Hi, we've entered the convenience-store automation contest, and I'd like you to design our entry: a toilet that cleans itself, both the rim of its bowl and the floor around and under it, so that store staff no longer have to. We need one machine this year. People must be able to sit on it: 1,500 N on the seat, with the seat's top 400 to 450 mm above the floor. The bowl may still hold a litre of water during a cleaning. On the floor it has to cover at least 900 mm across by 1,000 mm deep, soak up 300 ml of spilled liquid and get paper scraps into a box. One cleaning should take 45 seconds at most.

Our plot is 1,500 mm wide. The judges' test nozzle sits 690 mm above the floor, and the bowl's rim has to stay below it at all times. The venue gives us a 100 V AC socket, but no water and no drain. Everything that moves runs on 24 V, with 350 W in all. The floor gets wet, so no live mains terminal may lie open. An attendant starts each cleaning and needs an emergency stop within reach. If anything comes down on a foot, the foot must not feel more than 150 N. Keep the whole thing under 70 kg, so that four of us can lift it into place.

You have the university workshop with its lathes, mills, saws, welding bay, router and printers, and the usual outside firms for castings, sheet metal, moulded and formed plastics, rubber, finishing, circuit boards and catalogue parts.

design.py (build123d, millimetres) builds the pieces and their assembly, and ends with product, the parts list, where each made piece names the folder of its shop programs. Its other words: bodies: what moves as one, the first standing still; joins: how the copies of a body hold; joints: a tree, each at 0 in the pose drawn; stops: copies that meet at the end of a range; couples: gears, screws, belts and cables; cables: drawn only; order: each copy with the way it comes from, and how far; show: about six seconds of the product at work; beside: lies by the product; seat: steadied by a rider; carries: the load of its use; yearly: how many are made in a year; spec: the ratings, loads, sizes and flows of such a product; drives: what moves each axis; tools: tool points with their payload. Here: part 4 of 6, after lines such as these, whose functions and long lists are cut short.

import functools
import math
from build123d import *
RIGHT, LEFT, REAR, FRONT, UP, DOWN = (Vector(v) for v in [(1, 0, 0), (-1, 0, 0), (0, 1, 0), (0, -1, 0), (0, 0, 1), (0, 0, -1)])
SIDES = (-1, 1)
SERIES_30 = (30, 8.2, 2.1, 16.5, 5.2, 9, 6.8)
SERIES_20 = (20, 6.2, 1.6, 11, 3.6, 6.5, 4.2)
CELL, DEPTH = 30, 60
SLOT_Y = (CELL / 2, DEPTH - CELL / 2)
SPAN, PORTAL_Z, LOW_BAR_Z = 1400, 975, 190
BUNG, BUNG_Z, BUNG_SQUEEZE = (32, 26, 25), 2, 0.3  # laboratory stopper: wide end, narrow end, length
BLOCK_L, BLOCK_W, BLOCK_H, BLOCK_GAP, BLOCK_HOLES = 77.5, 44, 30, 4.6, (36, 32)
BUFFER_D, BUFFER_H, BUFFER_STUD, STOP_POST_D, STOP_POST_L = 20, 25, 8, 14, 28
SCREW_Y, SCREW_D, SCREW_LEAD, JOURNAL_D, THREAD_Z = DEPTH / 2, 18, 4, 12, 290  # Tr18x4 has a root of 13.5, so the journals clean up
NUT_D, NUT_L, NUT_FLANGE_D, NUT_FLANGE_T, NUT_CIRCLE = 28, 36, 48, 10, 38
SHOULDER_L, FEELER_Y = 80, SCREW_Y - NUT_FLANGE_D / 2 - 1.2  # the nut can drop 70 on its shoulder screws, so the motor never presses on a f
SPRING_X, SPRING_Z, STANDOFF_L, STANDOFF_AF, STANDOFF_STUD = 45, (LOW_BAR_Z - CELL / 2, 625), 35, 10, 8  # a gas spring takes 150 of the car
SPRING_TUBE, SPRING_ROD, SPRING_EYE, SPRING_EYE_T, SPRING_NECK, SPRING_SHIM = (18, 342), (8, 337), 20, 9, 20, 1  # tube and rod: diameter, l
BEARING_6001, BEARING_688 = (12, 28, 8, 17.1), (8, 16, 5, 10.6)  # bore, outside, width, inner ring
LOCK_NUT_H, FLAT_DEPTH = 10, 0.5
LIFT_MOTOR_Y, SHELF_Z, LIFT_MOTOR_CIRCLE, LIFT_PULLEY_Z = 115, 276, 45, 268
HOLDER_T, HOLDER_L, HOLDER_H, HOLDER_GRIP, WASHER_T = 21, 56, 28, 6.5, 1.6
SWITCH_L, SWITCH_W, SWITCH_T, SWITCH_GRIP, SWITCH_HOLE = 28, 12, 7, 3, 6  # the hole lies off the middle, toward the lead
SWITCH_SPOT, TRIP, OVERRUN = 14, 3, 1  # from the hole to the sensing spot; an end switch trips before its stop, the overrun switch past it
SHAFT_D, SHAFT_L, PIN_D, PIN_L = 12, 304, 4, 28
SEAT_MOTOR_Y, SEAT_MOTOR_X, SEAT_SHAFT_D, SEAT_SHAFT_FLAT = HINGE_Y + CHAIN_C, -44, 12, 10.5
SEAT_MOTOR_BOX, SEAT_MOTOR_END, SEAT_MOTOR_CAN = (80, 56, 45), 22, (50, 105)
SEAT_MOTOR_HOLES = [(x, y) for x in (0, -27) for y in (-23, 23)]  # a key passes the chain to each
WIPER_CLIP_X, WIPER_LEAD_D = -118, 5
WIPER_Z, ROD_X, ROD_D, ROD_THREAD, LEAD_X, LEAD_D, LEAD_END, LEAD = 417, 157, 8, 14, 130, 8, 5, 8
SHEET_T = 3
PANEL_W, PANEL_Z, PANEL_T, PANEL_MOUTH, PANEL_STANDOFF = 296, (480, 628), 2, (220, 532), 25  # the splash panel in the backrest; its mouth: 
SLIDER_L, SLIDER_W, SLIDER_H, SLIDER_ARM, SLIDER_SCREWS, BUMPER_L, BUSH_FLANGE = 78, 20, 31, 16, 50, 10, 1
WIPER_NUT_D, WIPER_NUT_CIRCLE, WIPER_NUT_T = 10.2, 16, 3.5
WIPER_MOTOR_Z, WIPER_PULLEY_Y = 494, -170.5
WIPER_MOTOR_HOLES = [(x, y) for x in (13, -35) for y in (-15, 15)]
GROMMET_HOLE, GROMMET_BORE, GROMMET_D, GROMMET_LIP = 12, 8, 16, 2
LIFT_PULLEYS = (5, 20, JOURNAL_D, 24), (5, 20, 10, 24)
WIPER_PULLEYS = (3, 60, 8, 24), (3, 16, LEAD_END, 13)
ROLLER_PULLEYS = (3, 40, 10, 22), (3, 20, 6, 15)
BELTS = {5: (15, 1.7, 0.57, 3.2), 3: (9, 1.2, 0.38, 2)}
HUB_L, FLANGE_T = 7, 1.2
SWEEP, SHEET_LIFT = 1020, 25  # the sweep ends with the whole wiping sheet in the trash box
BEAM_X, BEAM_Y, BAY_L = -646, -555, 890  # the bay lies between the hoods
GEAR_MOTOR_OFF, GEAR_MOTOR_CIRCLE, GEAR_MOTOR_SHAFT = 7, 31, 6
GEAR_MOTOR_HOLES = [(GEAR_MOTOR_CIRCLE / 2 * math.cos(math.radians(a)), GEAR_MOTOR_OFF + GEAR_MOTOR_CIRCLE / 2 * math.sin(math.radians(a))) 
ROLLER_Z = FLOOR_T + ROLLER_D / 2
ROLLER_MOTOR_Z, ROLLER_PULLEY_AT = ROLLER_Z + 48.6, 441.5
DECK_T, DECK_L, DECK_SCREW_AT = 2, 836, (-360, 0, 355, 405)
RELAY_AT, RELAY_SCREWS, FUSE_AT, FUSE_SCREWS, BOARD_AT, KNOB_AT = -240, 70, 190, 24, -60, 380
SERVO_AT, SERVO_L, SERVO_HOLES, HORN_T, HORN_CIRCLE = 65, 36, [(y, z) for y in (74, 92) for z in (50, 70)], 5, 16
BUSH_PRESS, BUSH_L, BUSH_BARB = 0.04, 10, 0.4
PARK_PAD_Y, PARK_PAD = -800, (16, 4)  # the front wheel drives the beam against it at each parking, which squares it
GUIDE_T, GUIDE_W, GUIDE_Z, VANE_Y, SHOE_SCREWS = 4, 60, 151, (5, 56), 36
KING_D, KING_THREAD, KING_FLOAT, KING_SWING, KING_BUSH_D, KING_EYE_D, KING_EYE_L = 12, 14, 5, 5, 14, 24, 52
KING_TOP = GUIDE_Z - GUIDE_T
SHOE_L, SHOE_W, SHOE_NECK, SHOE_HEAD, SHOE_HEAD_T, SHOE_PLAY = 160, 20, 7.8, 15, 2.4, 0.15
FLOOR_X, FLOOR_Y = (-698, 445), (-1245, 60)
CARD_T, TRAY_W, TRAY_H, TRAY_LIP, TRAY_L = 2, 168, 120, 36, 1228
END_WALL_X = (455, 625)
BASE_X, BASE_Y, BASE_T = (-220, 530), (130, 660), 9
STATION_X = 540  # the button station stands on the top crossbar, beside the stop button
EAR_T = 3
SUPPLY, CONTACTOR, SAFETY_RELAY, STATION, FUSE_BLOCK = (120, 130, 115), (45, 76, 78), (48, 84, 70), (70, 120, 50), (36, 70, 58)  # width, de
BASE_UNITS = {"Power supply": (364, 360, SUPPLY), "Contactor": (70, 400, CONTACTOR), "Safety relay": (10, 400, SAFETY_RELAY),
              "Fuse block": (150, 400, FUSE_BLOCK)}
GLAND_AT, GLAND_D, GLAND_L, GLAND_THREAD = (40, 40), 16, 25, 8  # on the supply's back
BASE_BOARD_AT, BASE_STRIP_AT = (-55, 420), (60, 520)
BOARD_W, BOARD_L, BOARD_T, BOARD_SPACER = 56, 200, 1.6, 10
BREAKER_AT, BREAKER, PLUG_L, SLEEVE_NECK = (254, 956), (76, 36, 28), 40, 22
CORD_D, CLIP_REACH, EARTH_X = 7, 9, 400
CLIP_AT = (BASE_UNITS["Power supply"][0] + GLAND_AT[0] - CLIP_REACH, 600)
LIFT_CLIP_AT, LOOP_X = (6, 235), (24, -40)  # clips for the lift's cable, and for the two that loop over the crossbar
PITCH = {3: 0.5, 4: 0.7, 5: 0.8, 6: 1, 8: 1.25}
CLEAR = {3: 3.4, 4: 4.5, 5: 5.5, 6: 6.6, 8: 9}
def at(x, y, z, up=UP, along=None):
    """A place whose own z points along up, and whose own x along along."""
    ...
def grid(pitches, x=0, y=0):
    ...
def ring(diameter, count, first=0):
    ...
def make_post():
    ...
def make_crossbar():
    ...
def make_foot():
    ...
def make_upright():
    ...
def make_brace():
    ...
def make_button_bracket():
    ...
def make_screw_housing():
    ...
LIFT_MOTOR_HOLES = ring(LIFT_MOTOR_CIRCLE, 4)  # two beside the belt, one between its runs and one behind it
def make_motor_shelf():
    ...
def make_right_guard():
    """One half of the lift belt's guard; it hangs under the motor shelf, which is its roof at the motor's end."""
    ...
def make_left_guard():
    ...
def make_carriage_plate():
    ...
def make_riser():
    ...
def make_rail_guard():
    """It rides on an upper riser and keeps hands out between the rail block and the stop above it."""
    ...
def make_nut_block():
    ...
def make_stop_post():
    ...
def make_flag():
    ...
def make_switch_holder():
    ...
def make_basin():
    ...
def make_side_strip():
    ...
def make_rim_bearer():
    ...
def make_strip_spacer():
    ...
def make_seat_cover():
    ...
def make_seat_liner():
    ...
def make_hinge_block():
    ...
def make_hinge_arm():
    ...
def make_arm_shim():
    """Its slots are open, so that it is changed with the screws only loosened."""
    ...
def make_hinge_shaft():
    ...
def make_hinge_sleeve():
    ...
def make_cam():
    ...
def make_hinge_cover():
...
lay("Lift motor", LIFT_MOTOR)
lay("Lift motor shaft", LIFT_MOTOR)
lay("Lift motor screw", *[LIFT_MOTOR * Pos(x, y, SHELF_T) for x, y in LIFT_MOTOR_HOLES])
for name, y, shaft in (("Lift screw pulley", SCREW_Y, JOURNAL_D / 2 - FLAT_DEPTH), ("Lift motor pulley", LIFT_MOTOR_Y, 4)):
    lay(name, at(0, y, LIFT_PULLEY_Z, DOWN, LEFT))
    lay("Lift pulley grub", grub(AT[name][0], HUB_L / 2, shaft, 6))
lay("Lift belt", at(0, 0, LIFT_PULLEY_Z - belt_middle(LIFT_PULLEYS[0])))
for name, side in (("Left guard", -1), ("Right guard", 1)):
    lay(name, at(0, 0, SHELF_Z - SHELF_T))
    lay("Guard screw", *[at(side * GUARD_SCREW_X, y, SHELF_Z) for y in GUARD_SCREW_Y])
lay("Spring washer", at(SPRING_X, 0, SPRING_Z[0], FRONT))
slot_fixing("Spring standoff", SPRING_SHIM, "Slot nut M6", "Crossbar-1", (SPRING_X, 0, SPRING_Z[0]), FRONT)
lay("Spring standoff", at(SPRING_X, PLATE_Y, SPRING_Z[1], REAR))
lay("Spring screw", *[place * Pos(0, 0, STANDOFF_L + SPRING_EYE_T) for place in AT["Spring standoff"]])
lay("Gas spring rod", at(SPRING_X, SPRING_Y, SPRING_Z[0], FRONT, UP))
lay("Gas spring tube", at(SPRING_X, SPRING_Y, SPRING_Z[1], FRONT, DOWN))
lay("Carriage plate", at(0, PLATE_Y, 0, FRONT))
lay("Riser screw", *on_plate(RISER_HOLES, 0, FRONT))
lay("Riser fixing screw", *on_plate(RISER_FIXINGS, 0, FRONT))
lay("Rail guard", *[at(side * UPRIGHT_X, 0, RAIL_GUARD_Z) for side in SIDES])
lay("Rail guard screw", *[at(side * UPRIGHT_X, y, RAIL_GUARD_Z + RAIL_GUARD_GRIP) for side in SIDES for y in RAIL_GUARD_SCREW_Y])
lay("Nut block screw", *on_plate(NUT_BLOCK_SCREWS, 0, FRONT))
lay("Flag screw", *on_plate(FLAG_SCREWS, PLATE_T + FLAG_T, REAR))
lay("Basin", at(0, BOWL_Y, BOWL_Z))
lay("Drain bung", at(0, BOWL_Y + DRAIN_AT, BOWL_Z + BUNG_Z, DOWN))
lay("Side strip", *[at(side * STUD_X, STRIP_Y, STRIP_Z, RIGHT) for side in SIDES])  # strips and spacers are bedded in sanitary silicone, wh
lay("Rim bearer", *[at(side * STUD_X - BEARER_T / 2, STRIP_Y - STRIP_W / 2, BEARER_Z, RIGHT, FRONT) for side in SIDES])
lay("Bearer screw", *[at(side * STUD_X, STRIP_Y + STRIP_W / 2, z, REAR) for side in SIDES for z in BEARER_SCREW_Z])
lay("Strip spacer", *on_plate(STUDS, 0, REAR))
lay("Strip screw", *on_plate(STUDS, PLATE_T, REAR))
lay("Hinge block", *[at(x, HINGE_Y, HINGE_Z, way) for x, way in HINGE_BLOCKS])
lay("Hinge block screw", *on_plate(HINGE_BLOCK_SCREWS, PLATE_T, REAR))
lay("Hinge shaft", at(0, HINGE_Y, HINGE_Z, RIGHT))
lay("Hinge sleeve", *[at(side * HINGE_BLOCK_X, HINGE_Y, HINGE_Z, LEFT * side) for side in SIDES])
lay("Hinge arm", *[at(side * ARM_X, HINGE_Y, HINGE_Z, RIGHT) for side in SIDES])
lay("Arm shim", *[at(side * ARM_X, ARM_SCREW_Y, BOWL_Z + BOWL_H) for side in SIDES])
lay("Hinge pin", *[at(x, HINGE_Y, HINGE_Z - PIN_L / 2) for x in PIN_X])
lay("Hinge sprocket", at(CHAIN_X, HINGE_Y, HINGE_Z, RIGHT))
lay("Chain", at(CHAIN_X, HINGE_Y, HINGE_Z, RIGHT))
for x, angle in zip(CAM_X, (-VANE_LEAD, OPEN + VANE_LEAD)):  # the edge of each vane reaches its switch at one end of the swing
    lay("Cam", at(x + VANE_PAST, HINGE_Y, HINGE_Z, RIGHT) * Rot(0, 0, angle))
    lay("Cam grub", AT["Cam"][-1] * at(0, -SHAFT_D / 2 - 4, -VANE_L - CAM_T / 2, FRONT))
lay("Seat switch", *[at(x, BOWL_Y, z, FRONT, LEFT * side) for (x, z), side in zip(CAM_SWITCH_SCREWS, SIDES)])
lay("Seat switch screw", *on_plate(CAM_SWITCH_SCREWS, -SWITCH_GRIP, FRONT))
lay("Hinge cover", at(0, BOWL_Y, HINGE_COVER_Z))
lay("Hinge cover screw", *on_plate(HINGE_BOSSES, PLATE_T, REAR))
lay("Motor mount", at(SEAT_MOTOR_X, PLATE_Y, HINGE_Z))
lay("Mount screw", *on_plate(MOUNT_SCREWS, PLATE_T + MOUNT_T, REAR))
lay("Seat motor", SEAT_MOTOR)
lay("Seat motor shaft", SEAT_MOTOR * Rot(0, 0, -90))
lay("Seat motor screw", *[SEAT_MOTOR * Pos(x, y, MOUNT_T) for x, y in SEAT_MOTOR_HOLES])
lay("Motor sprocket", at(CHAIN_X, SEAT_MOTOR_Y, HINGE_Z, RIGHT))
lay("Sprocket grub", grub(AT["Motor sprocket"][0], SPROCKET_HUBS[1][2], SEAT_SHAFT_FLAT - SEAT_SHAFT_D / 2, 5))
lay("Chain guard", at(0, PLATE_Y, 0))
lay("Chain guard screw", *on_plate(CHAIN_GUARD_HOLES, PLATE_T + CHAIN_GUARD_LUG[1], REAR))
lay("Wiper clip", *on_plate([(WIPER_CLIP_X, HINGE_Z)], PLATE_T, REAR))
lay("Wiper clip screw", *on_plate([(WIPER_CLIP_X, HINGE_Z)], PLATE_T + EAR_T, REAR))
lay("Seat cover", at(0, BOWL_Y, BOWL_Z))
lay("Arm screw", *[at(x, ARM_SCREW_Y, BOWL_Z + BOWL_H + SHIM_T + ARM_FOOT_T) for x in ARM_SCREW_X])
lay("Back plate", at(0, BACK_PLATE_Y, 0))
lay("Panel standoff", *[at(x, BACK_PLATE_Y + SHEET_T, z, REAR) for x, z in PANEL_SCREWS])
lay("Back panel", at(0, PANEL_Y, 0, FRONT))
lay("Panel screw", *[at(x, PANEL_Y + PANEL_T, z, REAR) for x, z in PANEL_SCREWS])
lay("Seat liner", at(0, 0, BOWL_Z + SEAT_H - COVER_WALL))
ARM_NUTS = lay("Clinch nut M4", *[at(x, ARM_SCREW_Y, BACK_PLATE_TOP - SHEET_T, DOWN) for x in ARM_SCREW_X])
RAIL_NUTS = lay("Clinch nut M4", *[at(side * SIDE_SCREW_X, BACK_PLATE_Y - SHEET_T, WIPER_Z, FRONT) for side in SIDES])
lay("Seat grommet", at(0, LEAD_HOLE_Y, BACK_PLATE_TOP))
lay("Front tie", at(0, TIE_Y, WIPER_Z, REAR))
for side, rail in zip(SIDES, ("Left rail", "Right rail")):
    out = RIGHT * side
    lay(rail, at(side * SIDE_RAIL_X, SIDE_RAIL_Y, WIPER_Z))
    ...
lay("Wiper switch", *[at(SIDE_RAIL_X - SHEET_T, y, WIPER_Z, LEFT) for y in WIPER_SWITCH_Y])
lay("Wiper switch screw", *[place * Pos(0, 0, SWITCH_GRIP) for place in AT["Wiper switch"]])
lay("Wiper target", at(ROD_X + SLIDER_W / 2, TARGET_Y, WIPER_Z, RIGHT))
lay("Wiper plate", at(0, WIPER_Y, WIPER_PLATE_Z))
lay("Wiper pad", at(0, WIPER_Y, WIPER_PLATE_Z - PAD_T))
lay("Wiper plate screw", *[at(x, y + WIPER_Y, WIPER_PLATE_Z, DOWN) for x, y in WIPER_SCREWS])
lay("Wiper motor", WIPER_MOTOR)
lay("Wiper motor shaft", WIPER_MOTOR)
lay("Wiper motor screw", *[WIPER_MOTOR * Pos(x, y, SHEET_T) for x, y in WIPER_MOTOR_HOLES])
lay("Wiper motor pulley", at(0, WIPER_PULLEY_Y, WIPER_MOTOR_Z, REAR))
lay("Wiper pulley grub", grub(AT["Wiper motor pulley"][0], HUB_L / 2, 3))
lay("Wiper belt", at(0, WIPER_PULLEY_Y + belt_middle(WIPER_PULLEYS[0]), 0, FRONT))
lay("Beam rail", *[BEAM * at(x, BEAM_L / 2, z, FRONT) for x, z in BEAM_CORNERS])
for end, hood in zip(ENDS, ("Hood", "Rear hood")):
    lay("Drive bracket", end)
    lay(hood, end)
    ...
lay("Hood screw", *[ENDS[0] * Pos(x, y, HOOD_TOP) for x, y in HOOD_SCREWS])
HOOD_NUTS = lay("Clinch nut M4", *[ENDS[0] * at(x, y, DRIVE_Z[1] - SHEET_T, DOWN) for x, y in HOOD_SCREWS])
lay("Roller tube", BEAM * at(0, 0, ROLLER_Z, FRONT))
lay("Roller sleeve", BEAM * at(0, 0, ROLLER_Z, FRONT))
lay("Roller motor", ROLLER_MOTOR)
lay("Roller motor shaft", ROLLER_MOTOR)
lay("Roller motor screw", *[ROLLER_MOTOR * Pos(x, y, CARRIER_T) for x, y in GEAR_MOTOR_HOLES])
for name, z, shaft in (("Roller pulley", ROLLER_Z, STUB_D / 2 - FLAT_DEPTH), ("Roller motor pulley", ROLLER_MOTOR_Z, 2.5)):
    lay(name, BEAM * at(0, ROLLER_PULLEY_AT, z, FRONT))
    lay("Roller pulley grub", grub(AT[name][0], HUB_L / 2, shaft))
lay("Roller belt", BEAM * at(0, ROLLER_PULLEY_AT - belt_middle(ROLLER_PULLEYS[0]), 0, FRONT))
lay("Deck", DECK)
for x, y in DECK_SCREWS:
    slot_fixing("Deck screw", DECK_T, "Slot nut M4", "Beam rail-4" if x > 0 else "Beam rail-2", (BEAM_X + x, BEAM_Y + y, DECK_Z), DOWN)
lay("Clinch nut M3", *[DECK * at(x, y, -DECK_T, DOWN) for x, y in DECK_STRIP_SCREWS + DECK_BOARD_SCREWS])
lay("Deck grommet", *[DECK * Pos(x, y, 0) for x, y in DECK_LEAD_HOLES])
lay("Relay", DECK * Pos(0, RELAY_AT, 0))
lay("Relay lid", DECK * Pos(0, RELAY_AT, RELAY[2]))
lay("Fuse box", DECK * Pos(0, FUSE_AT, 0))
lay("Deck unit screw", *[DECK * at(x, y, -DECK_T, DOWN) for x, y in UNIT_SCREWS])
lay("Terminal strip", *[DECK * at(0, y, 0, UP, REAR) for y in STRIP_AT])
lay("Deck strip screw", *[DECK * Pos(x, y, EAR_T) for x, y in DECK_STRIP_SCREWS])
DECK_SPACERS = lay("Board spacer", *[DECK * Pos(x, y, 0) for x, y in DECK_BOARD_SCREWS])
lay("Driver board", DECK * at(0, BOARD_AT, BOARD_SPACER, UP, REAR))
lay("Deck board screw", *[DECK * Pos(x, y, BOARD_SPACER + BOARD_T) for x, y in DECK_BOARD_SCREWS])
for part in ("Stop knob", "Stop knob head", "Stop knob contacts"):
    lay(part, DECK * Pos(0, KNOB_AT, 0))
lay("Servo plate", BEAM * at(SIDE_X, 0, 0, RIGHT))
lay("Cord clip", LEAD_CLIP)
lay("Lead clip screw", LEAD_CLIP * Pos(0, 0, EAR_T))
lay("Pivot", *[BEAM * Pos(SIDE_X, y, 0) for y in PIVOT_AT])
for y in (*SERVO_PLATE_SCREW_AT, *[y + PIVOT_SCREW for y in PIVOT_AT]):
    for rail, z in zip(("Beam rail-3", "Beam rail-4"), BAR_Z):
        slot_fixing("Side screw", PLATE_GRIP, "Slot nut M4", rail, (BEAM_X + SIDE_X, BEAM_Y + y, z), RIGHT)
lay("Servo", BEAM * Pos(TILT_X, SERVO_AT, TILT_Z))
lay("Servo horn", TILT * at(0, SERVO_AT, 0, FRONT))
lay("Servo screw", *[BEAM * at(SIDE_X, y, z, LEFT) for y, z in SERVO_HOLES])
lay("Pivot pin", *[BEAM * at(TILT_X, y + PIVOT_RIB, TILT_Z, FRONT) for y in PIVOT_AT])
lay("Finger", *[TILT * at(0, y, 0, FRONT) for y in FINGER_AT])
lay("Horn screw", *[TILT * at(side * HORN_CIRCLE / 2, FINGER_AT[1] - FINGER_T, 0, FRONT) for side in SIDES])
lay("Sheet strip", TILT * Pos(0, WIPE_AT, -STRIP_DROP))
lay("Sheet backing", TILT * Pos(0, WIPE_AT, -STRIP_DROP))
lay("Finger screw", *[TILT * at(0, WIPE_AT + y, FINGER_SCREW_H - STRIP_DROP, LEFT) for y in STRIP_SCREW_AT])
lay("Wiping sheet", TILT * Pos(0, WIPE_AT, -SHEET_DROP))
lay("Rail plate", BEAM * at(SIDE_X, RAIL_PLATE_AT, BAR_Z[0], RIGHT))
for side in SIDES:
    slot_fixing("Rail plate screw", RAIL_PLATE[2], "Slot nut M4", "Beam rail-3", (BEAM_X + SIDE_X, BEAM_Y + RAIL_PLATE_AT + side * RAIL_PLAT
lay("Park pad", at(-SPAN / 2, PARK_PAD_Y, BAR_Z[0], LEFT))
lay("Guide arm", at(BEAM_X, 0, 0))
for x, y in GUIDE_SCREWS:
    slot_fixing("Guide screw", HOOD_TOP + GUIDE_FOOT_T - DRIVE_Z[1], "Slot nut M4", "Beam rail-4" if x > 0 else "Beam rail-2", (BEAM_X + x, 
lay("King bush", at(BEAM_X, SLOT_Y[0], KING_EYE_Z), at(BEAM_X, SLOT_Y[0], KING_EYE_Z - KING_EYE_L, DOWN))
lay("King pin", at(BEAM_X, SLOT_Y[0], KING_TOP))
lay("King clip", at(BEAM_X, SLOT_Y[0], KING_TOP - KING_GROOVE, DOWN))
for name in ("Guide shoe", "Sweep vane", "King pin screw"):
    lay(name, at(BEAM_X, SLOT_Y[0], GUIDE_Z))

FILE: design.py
lay("Shoe screw", *[at(BEAM_X + side * SHOE_SCREWS / 2, SLOT_Y[0], KING_TOP, DOWN) for side in SIDES])
for side, x, shoe_end in zip(SIDES, (BEAM_X, BEAM_X + SWEEP), (-GUIDE_W / 2, SHOE_L - GUIDE_W / 2)):
    slot_fixing("Sweep buffer", 0, "Slot nut M6", "Crossbar-1", (x + shoe_end + side * BUFFER_D / 2, SLOT_Y[0], LOW_BAR_Z - CELL), DOWN)
    hole = (x + side * (GUIDE_W / 2 - TRIP) + SWITCH_SPOT, SLOT_Y[1], LOW_BAR_Z - CELL)
    slot_fixing("Sweep switch screw", SWITCH_GRIP, "Slot nut M3", "Crossbar-1", hole, DOWN)
    lay("Sweep switch", at(*hole, DOWN))

# Floor sheet, trash box and electrics
lay("Earth washer", at(EARTH_X, DEPTH, LOW_BAR_Z - CELL / 2, REAR))  # its teeth bite through the anodising
lay("Earth lug", at(EARTH_X, DEPTH + SERRATED_T, LOW_BAR_Z - CELL / 2, REAR, DOWN))
slot_fixing("Earth screw", SERRATED_T + LUG_T, "Slot nut M6", "Crossbar-1", (EARTH_X, DEPTH, LOW_BAR_Z - CELL / 2), REAR)
lay("Floor sheet", at(sum(FLOOR_X) / 2, sum(FLOOR_Y) / 2, 0))
lay("Trash tray", at(FLOOR_X[1], -CARD_T - TRAY_L / 2, 0))
lay("Trash front", at(FLOOR_X[1], -CARD_T - TRAY_L, 0, FRONT))
lay("Trash back", at(END_WALL_X[0], 0, 0, FRONT))
lay("Electrics base", at(0, 0, BASE_T))
for name, (x, y, _) in BASE_UNITS.items():
    lay(name, at(x, y, BASE_T))
lay("Button station", at(STATION_X, SLOT_Y[1], PORTAL_Z, UP, REAR))
for side in SIDES:
    slot_fixing("Station screw", EAR_T, "Slot nut M3", "Crossbar-2", (STATION_X + side * (STATION[1] / 2 + EAR), SLOT_Y[1], PORTAL_Z), UP)
lay("Station button", *[AT["Button station"][0] * Pos(0, k * STATION[1] / 3, STATION[2]) for k in (-1, 0, 1)])
lay("Cable gland", AT["Power supply"][0] * at(GLAND_AT[0], SUPPLY[1] / 2, GLAND_AT[1], REAR))
lay("Terminal strip", at(*BASE_STRIP_AT, BASE_T))
lay("Base screw", *[at(x, y, BASE_T + EAR_T) for x, y in BASE_UNIT_SCREWS + BASE_STRIP_SCREWS + [CLIP_AT, LIFT_CLIP_AT]])
BASE_CLIPS = lay("Cord clip", at(*CLIP_AT, BASE_T), at(*LIFT_CLIP_AT, BASE_T))
LOOP_CLIPS = lay("Cord clip", *[at(x - CLIP_REACH, DEPTH, PORTAL_Z - CELL / 2, REAR) for x in LOOP_X])
for x in LOOP_X:
    slot_fixing("Loop clip screw", EAR_T, "Slot nut M3", "Crossbar-2", (x - CLIP_REACH, DEPTH, PORTAL_Z - CELL / 2), REAR)
lay("Breaker", at(*BREAKER_AT, BREAKER[2] / 2))
lay("Mains plug", AT["Breaker"][0] * at(-BREAKER[0] / 2, 0, 0, LEFT, FRONT))
BASE_SPACERS = lay("Board spacer", *[at(x, y, BASE_T) for x, y in BASE_BOARD_SCREWS])
lay("Driver board", at(*BASE_BOARD_AT, BASE_T + BOARD_SPACER, UP, REAR))
lay("Base board screw", *[at(x, y, BASE_T + BOARD_SPACER + BOARD_T) for x, y in BASE_BOARD_SCREWS])


def placed(name, shape):
    return [place * shape for place in AT[name]]


if __name__ == "__main__":
    assembly = Compound(children=[
        *placed("Foot", make_foot()),  # Foot
        *placed("Post", make_post()),  # Post
        *placed("Crossbar", make_crossbar()),  # Crossbar
        *placed("Upright", make_upright()),  # Upright
        *placed("Brace", make_brace()),  # Brace
        *placed("Corner bracket", corner_bracket()),  # Corner bracket
        *placed("End cap", end_cap()),  # End cap
        *placed("End screw", cap_screw(8, 40)),  # End screw
        *placed("Bracket screw", cap_screw(6, 14)),  # Bracket screw
        *placed("Brace screw", cap_screw(6, 16)),  # Brace screw
        *placed("Slot nut M6", hammer_nut(SERIES_30, 6)),  # Slot nut M6
        *placed("Slot nut M5", hammer_nut(SERIES_30, 5)),  # Slot nut M5
        *placed("Slot nut M3", hammer_nut(SERIES_30, 3)),  # Slot nut M3
        *placed("Slot nut M4", hammer_nut(SERIES_20, 4)),  # Slot nut M4
        *placed("Button bracket", make_button_bracket()),  # Button bracket
        *placed("Button bracket screw", cap_screw(6, 10)),  # Button bracket screw
        *placed("Stop button", stop_collar(STOP_22)),  # Stop button
        *placed("Stop button head", stop_head(STOP_22)),  # Stop button head
        *placed("Stop button contacts", stop_contacts(STOP_22)),  # Stop button contacts
        *placed("Stop knob", stop_collar(STOP_16)),  # Stop knob
        *placed("Stop knob head", stop_head(STOP_16)),  # Stop knob head
        *placed("Stop knob contacts", stop_contacts(STOP_16)),  # Stop knob contacts
        *placed("Lift rail", lift_rail()),  # Lift rail
        *placed("Rail block", rail_block()),  # Rail block
        *placed("Rail screw", cap_screw(5, 16)),  # Rail screw
        *placed("Stop post", make_stop_post()),  # Stop post
        *placed("Stop post screw", cap_screw(6, 35)),  # Stop post screw
        *placed("Lift buffer", tube(BUFFER_D, STOP_POST_D - 0.4, STOP_POST_L)),  # Lift buffer
        *placed("Sweep buffer", buffer()),  # Sweep buffer
        *placed("Screw housing", make_screw_housing()),  # Screw housing
        *placed("Housing screw", cap_screw(6, 16)),  # Housing screw
        *placed("Lift screw", lift_screw()),  # Lift screw
        *placed("Lift nut", flange_nut(SCREW_D, NUT_D, NUT_L, NUT_FLANGE_D, NUT_FLANGE_T, ring(NUT_CIRCLE, 4, 45), CLEAR[6])),  # Lift nut
        *placed("Lift nut screw", shoulder_screw(6, SHOULDER_L, 5, 9.5, 10, 4.5)),  # Lift nut screw
        *placed("Nut switch", limit_switch()),  # Nut switch
        *placed("Nut switch screw", cap_screw(3, 10)),  # Nut switch screw
        *placed("Lock nut", lock_nut()),  # Lock nut

        *placed("Gas spring tube", spring_end(*SPRING_TUBE, rod=SPRING_ROD[0])),  # Gas spring tube
        *placed("Gas spring rod", spring_end(*SPRING_ROD)),  # Gas spring rod
        *placed("Spring standoff", standoff(6, STANDOFF_AF, STANDOFF_L, STANDOFF_STUD)),  # Spring standoff
        *placed("Spring washer", tube(12, 6.1, SPRING_SHIM)),  # Spring washer
        *placed("Spring screw", cap_screw(6, 20)),  # Spring screw
        *placed("Hanging bearing inner ring", inner_ring(BEARING_6001)),  # Hanging bearing inner ring
        *placed("Hanging bearing outer ring", outer_ring(BEARING_6001)),  # Hanging bearing outer ring
        *placed("Steady bearing inner ring", inner_ring(BEARING_6001)),  # Steady bearing inner ring
        *placed("Steady bearing outer ring", outer_ring(BEARING_6001)),  # Steady bearing outer ring
        *placed("Hinge bearing inner ring", inner_ring(BEARING_6001)),  # Hinge bearing inner ring
        *placed("Hinge bearing outer ring", outer_ring(BEARING_6001)),  # Hinge bearing outer ring
        *placed("Motor shelf", make_motor_shelf()),  # Motor shelf
        *placed("Shelf screw", cap_screw(6, 12)),  # Shelf screw
        *placed("Lift motor", lift_motor()),  # Lift motor
        *placed("Lift motor shaft", motor_shaft(10, 9, 32, 26, 9.9)),  # Lift motor shaft
        *placed("Lift motor screw", cap_screw(5, 12)),  # Lift motor screw
        *placed("Lift screw pulley", pulley(LIFT_PULLEYS[0])),  # Lift screw pulley
        *placed("Lift motor pulley", pulley(LIFT_PULLEYS[1])),  # Lift motor pulley
        *placed("Lift pulley grub", set_screw(3, 6)),  # Lift pulley grub
        *placed("Lift belt", belt([(0, SCREW_Y, LIFT_PULLEYS[0]), (0, LIFT_MOTOR_Y, LIFT_PULLEYS[1])])),  # Lift belt
        *placed("Left guard", make_left_guard()),  # Left guard
        *placed("Right guard", make_right_guard()),  # Right guard
        *placed("Guard screw", tapping_screw(13)),  # Guard screw
        *placed("Switch holder", make_switch_holder()),  # Switch holder
        *placed("Holder screw", cap_screw(6, 16)),  # Holder screw
        *placed("Holder washer", tube(12, 6.4, WASHER_T)),  # Holder washer
        *placed("Lift switch", limit_switch()),  # Lift switch
        *placed("Seat switch", limit_switch()),  # Seat switch
        *placed("Wiper switch", limit_switch()),  # Wiper switch
        *placed("Sweep switch", limit_switch()),  # Sweep switch
        *placed("Lift switch screw", tapping_screw(13)),  # Lift switch screw
        *placed("Seat switch screw", cap_screw(3, 10)),  # Seat switch screw
        *placed("Wiper switch screw", cap_screw(3, 6)),  # Wiper switch screw
        *placed("Sweep switch screw", cap_screw(3, 10)),  # Sweep switch screw
        *placed("Carriage plate", make_carriage_plate()),  # Carriage plate
        *placed("Riser", make_riser()),  # Riser
        *placed("Riser screw", sunk_screw(5, 65)),  # Riser screw
        *placed("Riser fixing screw", sunk_screw(5, 20)),  # Riser fixing screw
        *placed("Rail guard", make_rail_guard()),  # Rail guard
        *placed("Rail guard screw", cap_screw(4, 25)),  # Rail guard screw
        *placed("Nut block", make_nut_block()),  # Nut block
        *placed("Nut block screw", sunk_screw(6, 25)),  # Nut block screw
        *placed("Flag", make_flag()),  # Flag
        *placed("Flag screw", cap_screw(4, 10)),  # Flag screw
        *placed("Basin", make_basin()),  # Basin
        *placed("Drain bung", taper(*BUNG)),  # Drain bung
        *placed("Side strip", make_side_strip()),  # Side strip
        *placed("Rim bearer", make_rim_bearer()),  # Rim bearer
        *placed("Bearer screw", cap_screw(6, 45)),  # Bearer screw
        *placed("Strip spacer", make_strip_spacer()),  # Strip spacer
        *placed("Strip screw", cap_screw(6, 45)),  # Strip screw
        *placed("Hinge block", make_hinge_block()),  # Hinge block
        *placed("Hinge block screw", cap_screw(4, 20)),  # Hinge block screw
        *placed("Hinge shaft", make_hinge_shaft()),  # Hinge shaft
        *placed("Hinge sleeve", make_hinge_sleeve()),  # Hinge sleeve
        *placed("Hinge arm", make_hinge_arm()),  # Hinge arm
        *placed("Arm shim", make_arm_shim()),  # Arm shim
        *placed("Hinge pin", tube(PIN_D, 2.4, PIN_L)),  # Hinge pin
        *placed("Hinge sprocket", sprocket(0, SHAFT_D)),  # Hinge sprocket
        *placed("Motor sprocket", sprocket(1, SEAT_SHAFT_D, SEAT_SHAFT_FLAT)),  # Motor sprocket
        *placed("Sprocket grub", set_screw(4, 5)),  # Sprocket grub
        *placed("Chain", chain()),  # Chain
        *placed("Chain guard", make_chain_guard()),  # Chain guard
        *placed("Chain guard screw", cap_screw(4, 14)),  # Chain guard screw
        *placed("Wiper clip", cord_clip(WIPER_LEAD_D)),  # Wiper clip
        *placed("Wiper clip screw", cap_screw(3, 10)),  # Wiper clip screw
        *placed("Cam", make_cam()),  # Cam
        *placed("Cam grub", set_screw(3, 4)),  # Cam grub
        *placed("Hinge cover", make_hinge_cover()),  # Hinge cover
        *placed("Hinge cover screw", tapping_screw(19)),  # Hinge cover screw
        *placed("Motor mount", make_motor_mount()),  # Motor mount
        *placed("Mount screw", cap_screw(5, 12)),  # Mount screw
        *placed("Seat motor", angle_motor(SEAT_MOTOR_BOX, SEAT_MOTOR_END, SEAT_MOTOR_CAN, SEAT_SHAFT_D, SEAT_MOTOR_HOLES, 5)),  # Seat motor
        *placed("Seat motor shaft", motor_shaft(SEAT_SHAFT_D, SEAT_SHAFT_FLAT, 23, 19, 19.9)),  # Seat motor shaft
        *placed("Seat motor screw", cap_screw(5, 10)),  # Seat motor screw
        *placed("Seat cover", make_seat_cover()),  # Seat cover
        *placed("Seat liner", make_seat_liner()),  # Seat liner
        *placed("Arm screw", cap_screw(4, 20)),  # Arm screw
        *placed("Clinch nut M4", clinch_nut(4)),  # Clinch nut M4
        *placed("Skirt screw", sunk_screw(3, 8)),  # Skirt screw
        *placed("Back plate", make_back_plate()),  # Back plate
        *placed("Back panel", make_back_panel()),  # Back panel
        *placed("Panel standoff", standoff(3, 5.5, PANEL_STANDOFF, 6)),  # Panel standoff
        *placed("Panel screw", cap_screw(3, 8)),  # Panel screw
        *placed("Left rail", make_left_rail()),  # Left rail
        *placed("Right rail", make_right_rail()),  # Right rail
        *placed("Side rail screw", cap_screw(4, 8)),  # Side rail screw
        *placed("Front tie", make_front_tie()),  # Front tie
        *placed("Seat grommet", grommet(SHEET_T)),  # Seat grommet
        *placed("Guide rod", make_guide_rod()),  # Guide rod
        *placed("Rod screw", cap_screw(4, 16)),  # Rod screw
        *placed("Rod bumper", tube(14, ROD_D - 0.25, BUMPER_L)),  # Rod bumper
        *placed("Slider", make_slider()),  # Slider
        *placed("Slider bush", snap_bush()),  # Slider bush
        *placed("Wiper target", make_wiper_target()),  # Wiper target
        *placed("Screw bush", flanged(LEAD_END + 2 + BUSH_PRESS, LEAD_END + 0.06, 5, 11)),  # Screw bush
        *placed("Wiper screw", wiper_screw()),  # Wiper screw
        *placed("Wiper nut", flange_nut(LEAD_D, WIPER_NUT_D, 15, 22, WIPER_NUT_T, ring(WIPER_NUT_CIRCLE, 2, 90), CLEAR[3])),  # Wiper nut
        *placed("Wiper nut screw", tapping_screw(13)),  # Wiper nut screw
        *placed("Wiper plate", make_wiper_plate()),  # Wiper plate
        *placed("Wiper pad", make_wiper_pad()),  # Wiper pad
        *placed("Wiper plate screw", tapping_screw(13)),  # Wiper plate screw
        *placed("Wiper motor", angle_motor((58, 40, 33), 18, (31.5, 52), 8, WIPER_MOTOR_HOLES, 4)),  # Wiper motor
        *placed("Wiper motor shaft", motor_shaft(8, 7, 24, 20, 19.9)),  # Wiper motor shaft
        *placed("Wiper motor screw", cap_screw(4, 8)),  # Wiper motor screw
        *placed("Wiper motor pulley", pulley(WIPER_PULLEYS[0], key_holes=True)),  # Wiper motor pulley
        *placed("Wiper screw pulley", pulley(WIPER_PULLEYS[1])),  # Wiper screw pulley
        *placed("Wiper pulley grub", set_screw(3, 4)),  # Wiper pulley grub
        *placed("Wiper belt", belt([(-LEAD_X, WIPER_Z, WIPER_PULLEYS[1]), (LEAD_X, WIPER_Z, WIPER_PULLEYS[1]), (0, WIPER_MOTOR_Z, WIPER_PULLEYS[0])])),  # Wiper belt
        *placed("Beam rail", make_beam_rail()),  # Beam rail
        *placed("Drive bracket", make_drive_bracket()),  # Drive bracket
        *placed("Beam screw", cap_screw(5, 16)),  # Beam screw
        *placed("Hood", make_hood()),  # Hood
        *placed("Rear hood", make_rear_hood()),  # Rear hood
        *placed("Hood screw", cap_screw(4, 10)),  # Hood screw
        *placed("Wheel motor", gear_motor()),  # Wheel motor
        *placed("Wheel motor shaft", motor_shaft(GEAR_MOTOR_SHAFT, 5.5, 21, 14, 5.9)),  # Wheel motor shaft
        *placed("Wheel motor screw", cap_screw(3, 6)),  # Wheel motor screw
        *placed("Roller motor", gear_motor()),  # Roller motor
        *placed("Roller motor shaft", motor_shaft(GEAR_MOTOR_SHAFT, 5.5, 21, 14, 5.9)),  # Roller motor shaft
        *placed("Roller motor screw", cap_screw(3, 8)),  # Roller motor screw
        *placed("Wheel", make_wheel()),  # Wheel
        *placed("Tyre", make_tyre()),  # Tyre
        *placed("Wheel grub", set_screw(4, 6)),  # Wheel grub
        *placed("Roller carrier", make_roller_carrier()),  # Roller carrier
        *placed("Carrier post", make_carrier_post()),  # Carrier post
        *placed("Carrier post screw", cap_screw(4, 25)),  # Carrier post screw
        *placed("Roller tube", make_roller_tube()),  # Roller tube
        *placed("Roller sleeve", make_roller_sleeve()),  # Roller sleeve
        *placed("Roller stub", make_roller_stub()),  # Roller stub
        *placed("Roller bearing inner ring", inner_ring(BEARING_688)),  # Roller bearing inner ring
        *placed("Roller bearing outer ring", flanged(BEARING_688[1], BEARING_688[3] + 0.1, BEARING_688[2], 18)),  # Roller bearing outer ring
        *placed("Roller pulley", pulley(ROLLER_PULLEYS[0])),  # Roller pulley
        *placed("Roller motor pulley", pulley(ROLLER_PULLEYS[1])),  # Roller motor pulley
        *placed("Roller pulley grub", set_screw(3, 4)),  # Roller pulley grub
        *placed("Roller belt", belt([(0, ROLLER_Z, ROLLER_PULLEYS[0]), (0, ROLLER_MOTOR_Z, ROLLER_PULLEYS[1])])),  # Roller belt
        *placed("Deck", make_deck()),  # Deck
        *placed("Deck screw", cap_screw(4, 8)),  # Deck screw
        *placed("Deck grommet", grommet(DECK_T)),  # Deck grommet
        *placed("Relay", deck_unit(RELAY, RELAY_SCREWS)),  # Relay
        *placed("Relay lid", relay_lid()),  # Relay lid
        *placed("Fuse box", deck_unit(FUSE_BOX, FUSE_SCREWS)),  # Fuse box
        *placed("Deck unit screw", cap_screw(4, 8)),  # Deck unit screw
        *placed("Terminal strip", terminal_strip()),  # Terminal strip
        *placed("Deck strip screw", cap_screw(3, 8)),  # Deck strip screw
        *placed("Clinch nut M3", clinch_nut(3)),  # Clinch nut M3
        *placed("Driver board", make_driver_board()),  # Driver board
        *placed("Board spacer", tube(6, 3.2, BOARD_SPACER)),  # Board spacer
        *placed("Deck board screw", cap_screw(3, 16)),  # Deck board screw
        *placed("Servo plate", make_servo_plate()),  # Servo plate
        *placed("Pivot", make_pivot()),  # Pivot
        *placed("Side screw", cap_screw(4, 12)),  # Side screw
        *placed("Lead clip screw", tapping_screw(13)),  # Lead clip screw
        *placed("Servo", servo()),  # Servo
        *placed("Servo horn", servo_horn()),  # Servo horn
        *placed("Servo screw", cap_screw(3, 10)),  # Servo screw
        *placed("Horn screw", cap_screw(3, 12)),  # Horn screw
        *placed("Pivot pin", grooved_pin()),  # Pivot pin
        *placed("Finger", make_finger()),  # Finger
        *placed("Finger screw", tapping_screw(9.5)),  # Finger screw
        *placed("Sheet strip", make_sheet_strip()),  # Sheet strip
        *placed("Sheet backing", make_sheet_backing()),  # Sheet backing
        *placed("Wiping sheet", make_wiping_sheet()),  # Wiping sheet
        *placed("Rail plate", rail_plate()),  # Rail plate
        *placed("Rail plate screw", cap_screw(4, 8)),  # Rail plate screw
        *placed("Park pad", taper(PARK_PAD[0], 0.84 * PARK_PAD[0], PARK_PAD[1])),  # Park pad
        *placed("Guide arm", make_guide_arm()),  # Guide arm
        *placed("Guide screw", cap_screw(4, 16)),  # Guide screw
        *placed("King bush", flanged(KING_BUSH_D + BUSH_PRESS, KING_D + 0.08, BUSH_L, 20)),  # King bush
        *placed("King pin", make_king_pin()),  # King pin
        *placed("King clip", e_clip()),  # King clip
        *placed("King pin screw", sunk_screw(5, 16)),  # King pin screw
        *placed("Sweep vane", make_sweep_vane()),  # Sweep vane
        *placed("Guide shoe", make_guide_shoe()),  # Guide shoe
        *placed("Shoe screw", cap_screw(4, 14)),  # Shoe screw
        *placed("Floor sheet", make_floor_sheet()),  # Floor sheet
        *placed("Trash tray", make_trash_tray()),  # Trash tray
        *placed("Trash front", make_trash_front()),  # Trash front
        *placed("Trash back", make_trash_back()),  # Trash back
        *placed("Electrics base", make_electrics_base()),  # Electrics base
        *placed("Power supply", cased_unit("Power supply")),  # Power supply
        *placed("Contactor", cased_unit("Contactor")),  # Contactor
        *placed("Safety relay", cased_unit("Safety relay")),  # Safety relay
        *placed("Cable gland", cable_gland()),  # Cable gland
        *placed("Breaker", breaker()),  # Breaker
        *placed("Fuse block", cased_unit("Fuse block")),  # Fuse block
        *placed("Button station", cased_unit("Button station")),  # Button station
        *placed("Station button", station_button()),  # Station button
        *placed("Station screw", cap_screw(3, 10)),  # Station screw
        *placed("Mains plug", mains_plug()),  # Mains plug
        *placed("Cord clip", cord_clip(CORD_D)),  # Cord clip
        *placed("Earth lug", earth_lug()),  # Earth lug
        *placed("Earth screw", cap_screw(6, 8)),  # Earth screw
        *placed("Loop clip screw", cap_screw(3, 10)),  # Loop clip screw
        *placed("Earth washer", tube(11, 6.4, SERRATED_T)),  # Earth washer
        *placed("Base screw", tapping_screw(9.5)),  # Base screw
        *placed("Base board screw", tapping_screw(19)),  # Base board screw
    ])


# ---------------------------------------------------------------- the product

def made(folder, material, finish, **more):
    return {"folder": folder, "material": material, "finish": finish, **more}


def thread(d, start, end, male=False, pitch=None):
    return {"male": male, "d": d, "pitch": pitch or PITCH[d], "from": list(start), "to": list(end)}


def threads(d, holes, top, depth):
    return [thread(d, (x, y, top), (x, y, top - depth)) for x, y in holes]


def deck_threads(pitch):
    return threads(4, ring(pitch, 2, 90), 0, -8)


def unit(name, material, finish, grams, tapped_holes=None):
    return {"bought": name, "material": material, "finish": finish, "grams": grams, **({"threads": tapped_holes} if tapped_holes else {})}


def slot_nut(series, d, grams):
    _, _, thick, _, neck = HAMMER_NUTS[series]
    return unit(f"hammer nut with spring ball for profile {series[0]}, slot {int(series[1])}, M{d}, steel", "mild steel", "zinc steel", grams, threads(d, [(0, 0)], neck, neck + thick))


def bought_standoff(d, length, stud, material, finish, grams):
    return unit(f"male-female hexagon standoff M{d} x {length} + {stud}, {material}", material, finish, grams,
                [thread(d, (0, 0, 0), (0, 0, -stud), male=True), thread(d, (0, 0, length), (0, 0, length - 2.4 * d))])


def bought_pulley(sizes, grams):
    pitch, teeth, hole, hub = sizes
    return unit(f"toothed pulley HTD {pitch}M with one set screw, {teeth} teeth, for a {BELTS[pitch][0]} mm belt, bore {hole}", "aluminium 6061", "aluminium", grams, [thread(3, (0, hub / 2, HUB_L / 2), (0, hole / 2, HUB_L / 2))])


def bought_belt(name, grams):
    return {**unit("timing belt " + name, "rubber", "black rubber", grams), "flexible": True}


def bought_grommet(panel):
    return {**unit(f"push-in rubber grommet for a {GROMMET_HOLE} mm hole, {GROMMET_HOLE} x {GROMMET_BORE}, {panel} mm panel", "rubber", "black rubber", 1), "flexible": True}


PROFILE, BAR_STOCK, SHEET, STAINLESS, PRINT = "aluminium 6063-T6", "aluminium 6061-T6", "aluminium 5052-H32", "stainless steel 303", "PA12"
RAIL_NAME = "profile rail and carriage 20, standard, 490 long, 17.8 kN"
LIFT_SCREW_NAME = "trapezoidal lead screw Tr18x4 with flanged bronze nut, ends machined, self-locking"
WIPER_SCREW_NAME = "trapezoidal lead screw Tr8x8 with flanged nut, ends machined"
LIFT_MOTOR_NAME = "planetary gear motor 56 mm, 24 V 100 W, 4:1, 750 rpm, 1.1 N m, with encoder and power-off brake"
SEAT_MOTOR_NAME = "right-angle planetary gear motor 24 V 26 W, 340:1, 9 rpm, 13 N m, back-drivable, 80 x 56, shaft 12 mm, with encoder and power-off brake"
SPRING_NAME = "gas spring 8/18 with spherical eyes of 6 mm, stroke 300, length 685, 120 N"
WIPER_MOTOR_NAME = "worm gear motor 24 V 14 W, 200 rpm, 0.35 N m, 58 x 40, shaft 8 mm, with encoder"
GEAR_MOTOR_NAME = "gear motor 37 mm, 24 V 10 W, 60 rpm, 0.5 N m, with encoder"
SERVO_NAME = "bus servo 24 V 5 W, 0.7 N m (3.3 at stall), 34 rpm, with encoder"
STOP_22_NAME = "emergency stop button 22 mm, 40 mm head, twist release, 2 NC, 24 V 10 A"
STOP_16_NAME = "emergency stop button 16 mm, 32 mm head, twist release, 3 NC, 24 V 3 A"
RELAY_NAME = "power relay unit, coil 24 V 2 W, 2 x 20 A, with terminal cover"
STATION_NAME = "push button station, 3 buttons (reset 2 NO, start 1 NO, lower the bowl 1 NO), 24 V 3 A"
PLUG_NAME = "mains plug 5-15P with earth leakage breaker, 2 poles, 100 V AC 6 A, 15 mA, watertight, moulded on its cord"

# Set screws, and all screws on the moving bodies, go in with thread locker.
PIECES = {
    # Portal
    "Foot": made("foot", PROFILE, "aluminium"),
    "Post": made("post", PROFILE, "aluminium"),
    "Crossbar": made("crossbar", PROFILE, "aluminium"),
    "Upright": made("upright", PROFILE, "aluminium"),
    "Brace": made("brace", PROFILE, "aluminium"),
    "Corner bracket": unit("corner bracket 60 x 60 for profile 30, die-cast", "aluminium", "aluminium", 62),
    "End cap": unit("end cap 30 x 60 for slotted profile", "PA6", "black plastic", 5),
    "End screw": {"bought": "ISO4762 M8x40"},
    "Bracket screw": {"bought": "ISO4762 M6x14"},
    "Brace screw": {"bought": "ISO4762 M6x16"},
    "Slot nut M6": slot_nut(SERIES_30, 6, 3.2),
    "Slot nut M5": slot_nut(SERIES_30, 5, 3.2),
    "Slot nut M3": slot_nut(SERIES_30, 3, 3.2),
    "Slot nut M4": slot_nut(SERIES_20, 4, 1.2),
    "Button bracket": made("button_bracket", SHEET, "aluminium"),
    "Button bracket screw": {"bought": "ISO4762 M6x10"},
    "Stop button": unit(STOP_22_NAME, "PA6", "black plastic", 14, [thread(22, (0, 0, 0), (0, 0, -12), male=True, pitch=1)]),
    "Stop button head": unit(STOP_22_NAME, "PA6", "#c8202a plastic", 14),
    "Stop button contacts": unit(STOP_22_NAME, "PA6", "light grey plastic", 30, [thread(22, (0, 0, -2), (0, 0, -13), pitch=1)]),
    "Stop knob": unit(STOP_16_NAME, "PA6", "black plastic", 14, [thread(16, (0, 0, 0), (0, 0, -12), male=True, pitch=1)]),
    "Stop knob head": unit(STOP_16_NAME, "PA6", "#c8202a plastic", 14),
    "Stop knob contacts": unit(STOP_16_NAME, "PA6", "light grey plastic", 30, [thread(16, (0, 0, -2), (0, 0, -13), pitch=1)]),
    # Lift
    "Lift rail": unit(RAIL_NAME, "bearing steel", "ground steel", 1085),
    "Rail block": unit(RAIL_NAME, "bearing steel", "ground steel", 300, threads(5, grid(BLOCK_HOLES), BLOCK_H, 6)),
    "Rail screw": {"bought": "ISO4762 M5x16"},
    "Stop post": made("stop_post", BAR_STOCK, "aluminium"),
    "Stop post screw": {"bought": "ISO4762 M6x35"},
    "Lift buffer": unit("urethane bumper sleeve 20 x 14 x 28", "TPU", "black rubber", 5.5),
    "Sweep buffer": unit("rubber buffer 20 x 25 with stud M6 x 8", "rubber", "black rubber", 16, [thread(6, (0, 0, 0), (0, 0, -BUFFER_STUD), male=True)]),
    "Screw housing": made("screw_housing", BAR_STOCK, "black anodised aluminium"),
    "Housing screw": {"bought": "ISO4762 M6x16"},
    "Lift screw": unit(LIFT_SCREW_NAME, "steel C45", "blackened steel", 1130, [thread(JOURNAL_D, (0, 0, SCREW_TOP), (0, 0, SCREW_TOP - LOCK_NUT_H - 4), male=True, pitch=1)]),
    "Lift nut": unit(LIFT_SCREW_NAME, "bronze", "bronze", 215),
    "Lift nut screw": unit("shoulder screw 6 x 80, M5, ISO 7379, 12.9", "steel", "blackened steel", 21, [thread(5, (0, 0, 0), (0, 0, -9.5), male=True)]),
    "Nut switch": unit("inductive proximity switch 24 V 10 mA, NO, senses 4 mm from its end, flat 28 x 12 x 7, IP68", "PBT", "black plastic", 8),
    "Nut switch screw": {"bought": "ISO4762 M3x10"},
    "Lock nut": unit("bearing lock nut M12x1, square, self-locking", "steel", "blackened steel", 11, [thread(JOURNAL_D, (0, 0, 0), (0, 0, LOCK_NUT_H), pitch=1)]),
    "Gas spring tube": unit(SPRING_NAME, "mild steel S235", "black paint", 210),
    "Gas spring rod": unit(SPRING_NAME, "steel C35", "chrome", 150),
    "Spring standoff": bought_standoff(6, STANDOFF_L, STANDOFF_STUD, "steel", "zinc steel", 22),
    "Spring washer": unit("shim ring 6 x 12 x 1, DIN 988", "steel", "steel", 0.7),
    "Spring screw": {"bought": "ISO4762 M6x20"},
    "Hanging bearing inner ring": unit("angular contact ball bearing 7001, 12 x 28 x 8", "bearing steel", "steel", 6),
    "Hanging bearing outer ring": unit("angular contact ball bearing 7001, 12 x 28 x 8", "bearing steel", "steel", 16),
    "Steady bearing inner ring": {"bought": "BEARING 6001"},
    "Steady bearing outer ring": {"bought": "BEARING 6001"},
    "Hinge bearing inner ring": {"bought": "BEARING 6001"},
    "Hinge bearing outer ring": {"bought": "BEARING 6001"},
    "Motor shelf": made("motor_shelf", SHEET, "aluminium"),
    "Shelf screw": {"bought": "ISO4762 M6x12"},
    "Lift motor": unit(LIFT_MOTOR_NAME, "steel", "black paint", 2000, threads(5, LIFT_MOTOR_HOLES, 0, 10)),
    "Lift motor shaft": unit(LIFT_MOTOR_NAME, "steel", "steel", 25),
    "Lift motor screw": {"bought": "ISO4762 M5x12"},
    "Lift screw pulley": bought_pulley(LIFT_PULLEYS[0], 38),
    "Lift motor pulley": bought_pulley(LIFT_PULLEYS[1], 40),
    "Lift pulley grub": {"bought": "ISO4026 M3x6"},
    "Lift belt": bought_belt("HTD 5M, 15 wide, endless, 270 long", 16),
    "Left guard": made("left_guard", PRINT, "black plastic"),
    "Right guard": made("right_guard", PRINT, "black plastic"),
    "Guard screw": {"bought": "TAPPING 2.9x13"},
    "Switch holder": made("switch_holder", PRINT, "black plastic"),
    "Holder screw": {"bought": "ISO4762 M6x16"},
    "Holder washer": {"bought": "ISO7089 M6"},
    "Lift switch": unit("inductive proximity switch 24 V 10 mA, NC output of 0.2 A, senses steel at 4 mm, flat 28 x 12 x 7, IP68", "PBT", "black plastic", 8),
    "Seat switch": unit("inductive proximity switch 24 V 10 mA, NC output of 0.2 A, senses steel at 4 mm, flat 28 x 12 x 7, IP68", "PBT", "black plastic", 8),
    "Wiper switch": unit("inductive proximity switch 24 V 10 mA, NC output of 0.2 A, senses steel at 4 mm, flat 28 x 12 x 7, IP68", "PBT", "black plastic", 8),
    "Sweep switch": unit("inductive proximity switch 24 V 10 mA, NC output of 0.2 A, senses steel at 4 mm, flat 28 x 12 x 7, IP68", "PBT", "black plastic", 8),
    "Lift switch screw": {"bought": "TAPPING 2.9x13"},
    "Seat switch screw": {"bought": "ISO4762 M3x10"},
    "Wiper switch screw": {"bought": "ISO4762 M3x6"},
    "Sweep switch screw": {"bought": "ISO4762 M3x10"},
    # Carriage and basin
    "Carriage plate": made("carriage_plate", BAR_STOCK, "aluminium"),
    "Riser": made("riser", BAR_STOCK, "aluminium"),
    "Riser screw": {"bought": "ISO10642 M5x65"},
    "Riser fixing screw": {"bought": "ISO10642 M5x20"},
    "Rail guard": made("rail_guard", PRINT, "black plastic"),
    "Rail guard screw": {"bought": "ISO4762 M4x25"},
    "Nut block": made("nut_block", BAR_STOCK, "aluminium"),
    "Nut block screw": {"bought": "ISO10642 M6x25"},
    "Flag": made("flag", "steel DC01", "zinc steel"),
    "Flag screw": {"bought": "ISO4762 M4x10"},
    "Basin": made("basin", "HDPE", "#f4f4f0 plastic"),
    "Drain bung": unit("rubber stopper 32 / 26 x 25", "rubber EPDM", "black rubber", 20),
    "Side strip": made("side_strip", BAR_STOCK, "aluminium"),
    "Rim bearer": made("rim_bearer", BAR_STOCK, "aluminium"),
    "Bearer screw": {"bought": "ISO4762 M6x45"},
    "Strip spacer": made("strip_spacer", BAR_STOCK, "aluminium"),
    "Strip screw": {"bought": "ISO4762 M6x45"},
    # Seat hinge
    "Hinge block": made("hinge_block", BAR_STOCK, "aluminium"),
    "Hinge block screw": {"bought": "ISO4762 M4x20"},
    "Hinge shaft": made("hinge_shaft", STAINLESS, "stainless steel"),
    "Hinge sleeve": made("hinge_sleeve", BAR_STOCK, "aluminium"),
    "Hinge arm": made("hinge_arm", BAR_STOCK, "aluminium"),
    "Arm shim": made("arm_shim", SHEET, "aluminium"),
    "Hinge pin": unit("spring pin ISO 8752 4 x 28, stainless", "stainless steel", "stainless steel", 1.7),
    "Hinge sprocket": unit("sprocket 06B-1, 12 teeth, bore 12, cross-drilled 4", "steel C45", "blackened steel", 85),
    "Motor sprocket": unit("sprocket 06B-1, 10 teeth, D bore 12 x 10.5", "steel C45", "blackened steel", 40, [thread(4, (0, 10, 9), (0, 4.5, 9))]),
    "Sprocket grub": {"bought": "ISO4026 M4x5"},
    "Chain": unit("roller chain 06B-1, simplex, 26 pitches", "steel", "grey steel", 100),
    "Chain guard": made("chain_guard", PRINT, "black plastic"),
    "Chain guard screw": {"bought": "ISO4762 M4x14"},
    "Wiper clip": unit("nylon P-clip for a 5 mm cord", "PA6", "black plastic", 1),
    "Wiper clip screw": {"bought": "ISO4762 M3x10"},
    "Cam": made("cam", "free-cutting steel 11SMnPb30", "zinc steel"),
    "Cam grub": {"bought": "ISO4026 M3x4"},
    "Hinge cover": made("hinge_cover", PRINT, "#f4f4f0 plastic"),
    "Hinge cover screw": {"bought": "TAPPING 2.9x19"},
    "Motor mount": made("motor_mount", "mild steel S235", "zinc steel"),
    "Mount screw": {"bought": "ISO4762 M5x12"},
    "Seat motor": unit(SEAT_MOTOR_NAME, "zinc alloy", "black paint", 1450, threads(5, SEAT_MOTOR_HOLES, 0, 7)),
    "Seat motor shaft": unit(SEAT_MOTOR_NAME, "steel", "steel", 36),
    "Seat motor screw": {"bought": "ISO4762 M5x10"},
    # Seat cover and rim wiper
    "Seat cover": made("seat_cover", "ABS", "#f4f4f0 plastic"),
    "Seat liner": made("seat_liner", "ABS", "#f4f4f0 plastic"),
    "Arm screw": {"bought": "ISO4762 M4x20"},
    "Clinch nut M4": {"bought": "CLINCH M4"},
    "Skirt screw": {"bought": "ISO10642 M3x8", "finish": "stainless steel"},
    "Back plate": made("back_plate", SHEET, "aluminium"),
    "Back panel": made("back_panel", "ABS", "#f4f4f0 plastic"),
    "Panel standoff": bought_standoff(3, PANEL_STANDOFF, 6, "brass", "brass", 5),
    "Panel screw": {"bought": "ISO4762 M3x8", "finish": "stainless steel"},
    "Left rail": made("left_rail", SHEET, "black anodised aluminium"),
    "Right rail": made("right_rail", SHEET, "black anodised aluminium"),
    "Side rail screw": {"bought": "ISO4762 M4x8"},
    "Front tie": made("front_tie", SHEET, "aluminium"),
    "Seat grommet": bought_grommet(SHEET_T),
    "Guide rod": made("guide_rod", STAINLESS, "stainless steel"),
    "Rod screw": {"bought": "ISO4762 M4x16"},
    "Rod bumper": unit("urethane bumper sleeve 14 x 8 x 10", "TPU", "black rubber", 1.3),
    "Slider": made("slider", PRINT, "dark grey plastic"),
    "Slider bush": {**unit("slit snap-in polymer bush 8 x 10 x 12, flanged", "acetal (POM)", "dark grey plastic", 0.7), "flexible": True},
    "Wiper target": made("wiper_target", "steel DC01", "zinc steel"),
    "Screw bush": unit("flanged polymer bush 5 x 7 x 5", "acetal (POM)", "dark grey plastic", 0.2),
    "Wiper screw": unit(WIPER_SCREW_NAME, "stainless steel", "stainless steel", 130),
    "Wiper nut": unit(WIPER_SCREW_NAME, "brass", "brass", 13),
    "Wiper nut screw": {"bought": "TAPPING 2.9x13"},
    "Wiper plate": made("wiper_plate", SHEET, "black anodised aluminium"),
    "Wiper pad": made("wiper_pad", "foam", "black foam"),
    "Wiper plate screw": {"bought": "TAPPING 2.9x13"},
    "Wiper motor": unit(WIPER_MOTOR_NAME, "zinc alloy", "zinc steel", 400, threads(4, WIPER_MOTOR_HOLES, 0, 7)),
    "Wiper motor shaft": unit(WIPER_MOTOR_NAME, "steel", "steel", 17),
    "Wiper motor screw": {"bought": "ISO4762 M4x8"},
    "Wiper motor pulley": bought_pulley(WIPER_PULLEYS[0], 75),
    "Wiper screw pulley": bought_pulley(WIPER_PULLEYS[1], 7),
    "Wiper pulley grub": {"bought": "ISO4026 M3x4"},
    "Wiper belt": bought_belt("HTD 3M, 9 wide, endless, 636 long", 13),
    # Floor cleaner
    "Beam rail": made("beam_rail", PROFILE, "aluminium"),
    "Drive bracket": made("drive_bracket", SHEET, "aluminium"),
    "Beam screw": {"bought": "ISO4762 M5x16"},
    "Hood": made("hood", PRINT, "#77736f plastic"),
    "Rear hood": made("rear_hood", PRINT, "#77736f plastic"),
    "Hood screw": {"bought": "ISO4762 M4x10"},
    "Wheel motor": unit(GEAR_MOTOR_NAME, "steel", "zinc steel", 175, threads(3, GEAR_MOTOR_HOLES, 0, 4)),
    "Wheel motor shaft": unit(GEAR_MOTOR_NAME, "steel", "steel", 7),
    "Wheel motor screw": {"bought": "ISO4762 M3x6"},
    "Roller motor": unit(GEAR_MOTOR_NAME, "steel", "zinc steel", 175, threads(3, GEAR_MOTOR_HOLES, 0, 4)),
    "Roller motor shaft": unit(GEAR_MOTOR_NAME, "steel", "steel", 7),
    "Roller motor screw": {"bought": "ISO4762 M3x8"},
    "Wheel": made("wheel", BAR_STOCK, "aluminium"),
    "Tyre": made("tyre", "rubber NR", "black rubber"),
    "Wheel grub": {"bought": "ISO4026 M4x6"},
    "Roller carrier": made("roller_carrier", PRINT, "#77736f plastic"),
    "Carrier post": made("carrier_post", BAR_STOCK, "aluminium"),
    "Carrier post screw": {"bought": "ISO4762 M4x25"},
    "Roller tube": made("roller_tube", PROFILE, "aluminium"),
    "Roller sleeve": made("roller_sleeve", "foam", "#4a1018 foam"),
    "Roller stub": made("roller_stub", BAR_STOCK, "aluminium"),
    "Roller bearing inner ring": unit("flanged ball bearing F688-2RS, 8 x 16 x 5", "bearing steel", "steel", 1.4),
    "Roller bearing outer ring": unit("flanged ball bearing F688-2RS, 8 x 16 x 5", "bearing steel", "steel", 3),
    "Roller pulley": bought_pulley(ROLLER_PULLEYS[0], 40),
    "Roller motor pulley": bought_pulley(ROLLER_PULLEYS[1], 10),
    "Roller pulley grub": {"bought": "ISO4026 M3x4"},
    "Roller belt": bought_belt("HTD 3M, 9 wide, endless, 189 long", 4),
    "Deck": made("deck", SHEET, "aluminium"),
    "Deck screw": {"bought": "ISO4762 M4x8"},
    "Deck grommet": bought_grommet(DECK_T),
    "Relay": unit(RELAY_NAME, "PBT", "black plastic", 330, deck_threads(RELAY_SCREWS)),
    "Relay lid": unit(RELAY_NAME, "PC", "#b4b0aa plastic", 30),
    "Fuse box": unit("blade fuse box, 2 ways, 32 V, with fuses 5 A and 2 A", "PBT", "black plastic", 45, deck_threads(FUSE_SCREWS)),
    "Deck unit screw": {"bought": "ISO4762 M4x8"},
    "Terminal strip": unit("barrier terminal strip, 10 poles, 250 V 15 A", "PA6", "#dedcd6 plastic", 55),
    "Deck strip screw": {"bought": "ISO4762 M3x8"},
    "Clinch nut M3": {"bought": "CLINCH M3"},
    "Driver board": made("driver_board", "FR4", "#9a1420 plastic"),
    "Board spacer": unit("nylon spacer 6 x 3.2 x 10", "PA6", "white plastic", 0.3),
    "Deck board screw": {"bought": "ISO4762 M3x16"},
    "Servo plate": made("servo_plate", PRINT, "#77736f plastic"),
    "Pivot": made("pivot", PRINT, "#77736f plastic"),
    "Side screw": {"bought": "ISO4762 M4x12"},
    "Lead clip screw": {"bought": "TAPPING 2.9x13"},
    "Servo": unit(SERVO_NAME, "PA6", "black plastic", 75, [thread(3, hole, Vector(hole) + RIGHT * 5) for hole in SERVO_THREADS]),
    "Servo horn": unit(SERVO_NAME, "aluminium", "aluminium", 6, threads(3, ring(HORN_CIRCLE, 2), HORN_T, HORN_T - 0.2)),
    "Servo screw": {"bought": "ISO4762 M3x10"},
    "Horn screw": {"bought": "ISO4762 M3x12"},
    "Pivot pin": unit("grooved pin ISO 8745 6 x 20, half-length grooves, stainless", "stainless steel", "stainless steel", 4.4),
    "Finger": made("finger", PRINT, "#77736f plastic"),
    "Finger screw": {"bought": "TAPPING 2.9x9.5"},
    "Sheet strip": made("sheet_strip", PROFILE, "aluminium"),
    "Sheet backing": made("sheet_backing", "ABS", "#f4f4f0 plastic"),
    "Wiping sheet": made("wiping_sheet", "felt", "white felt"),
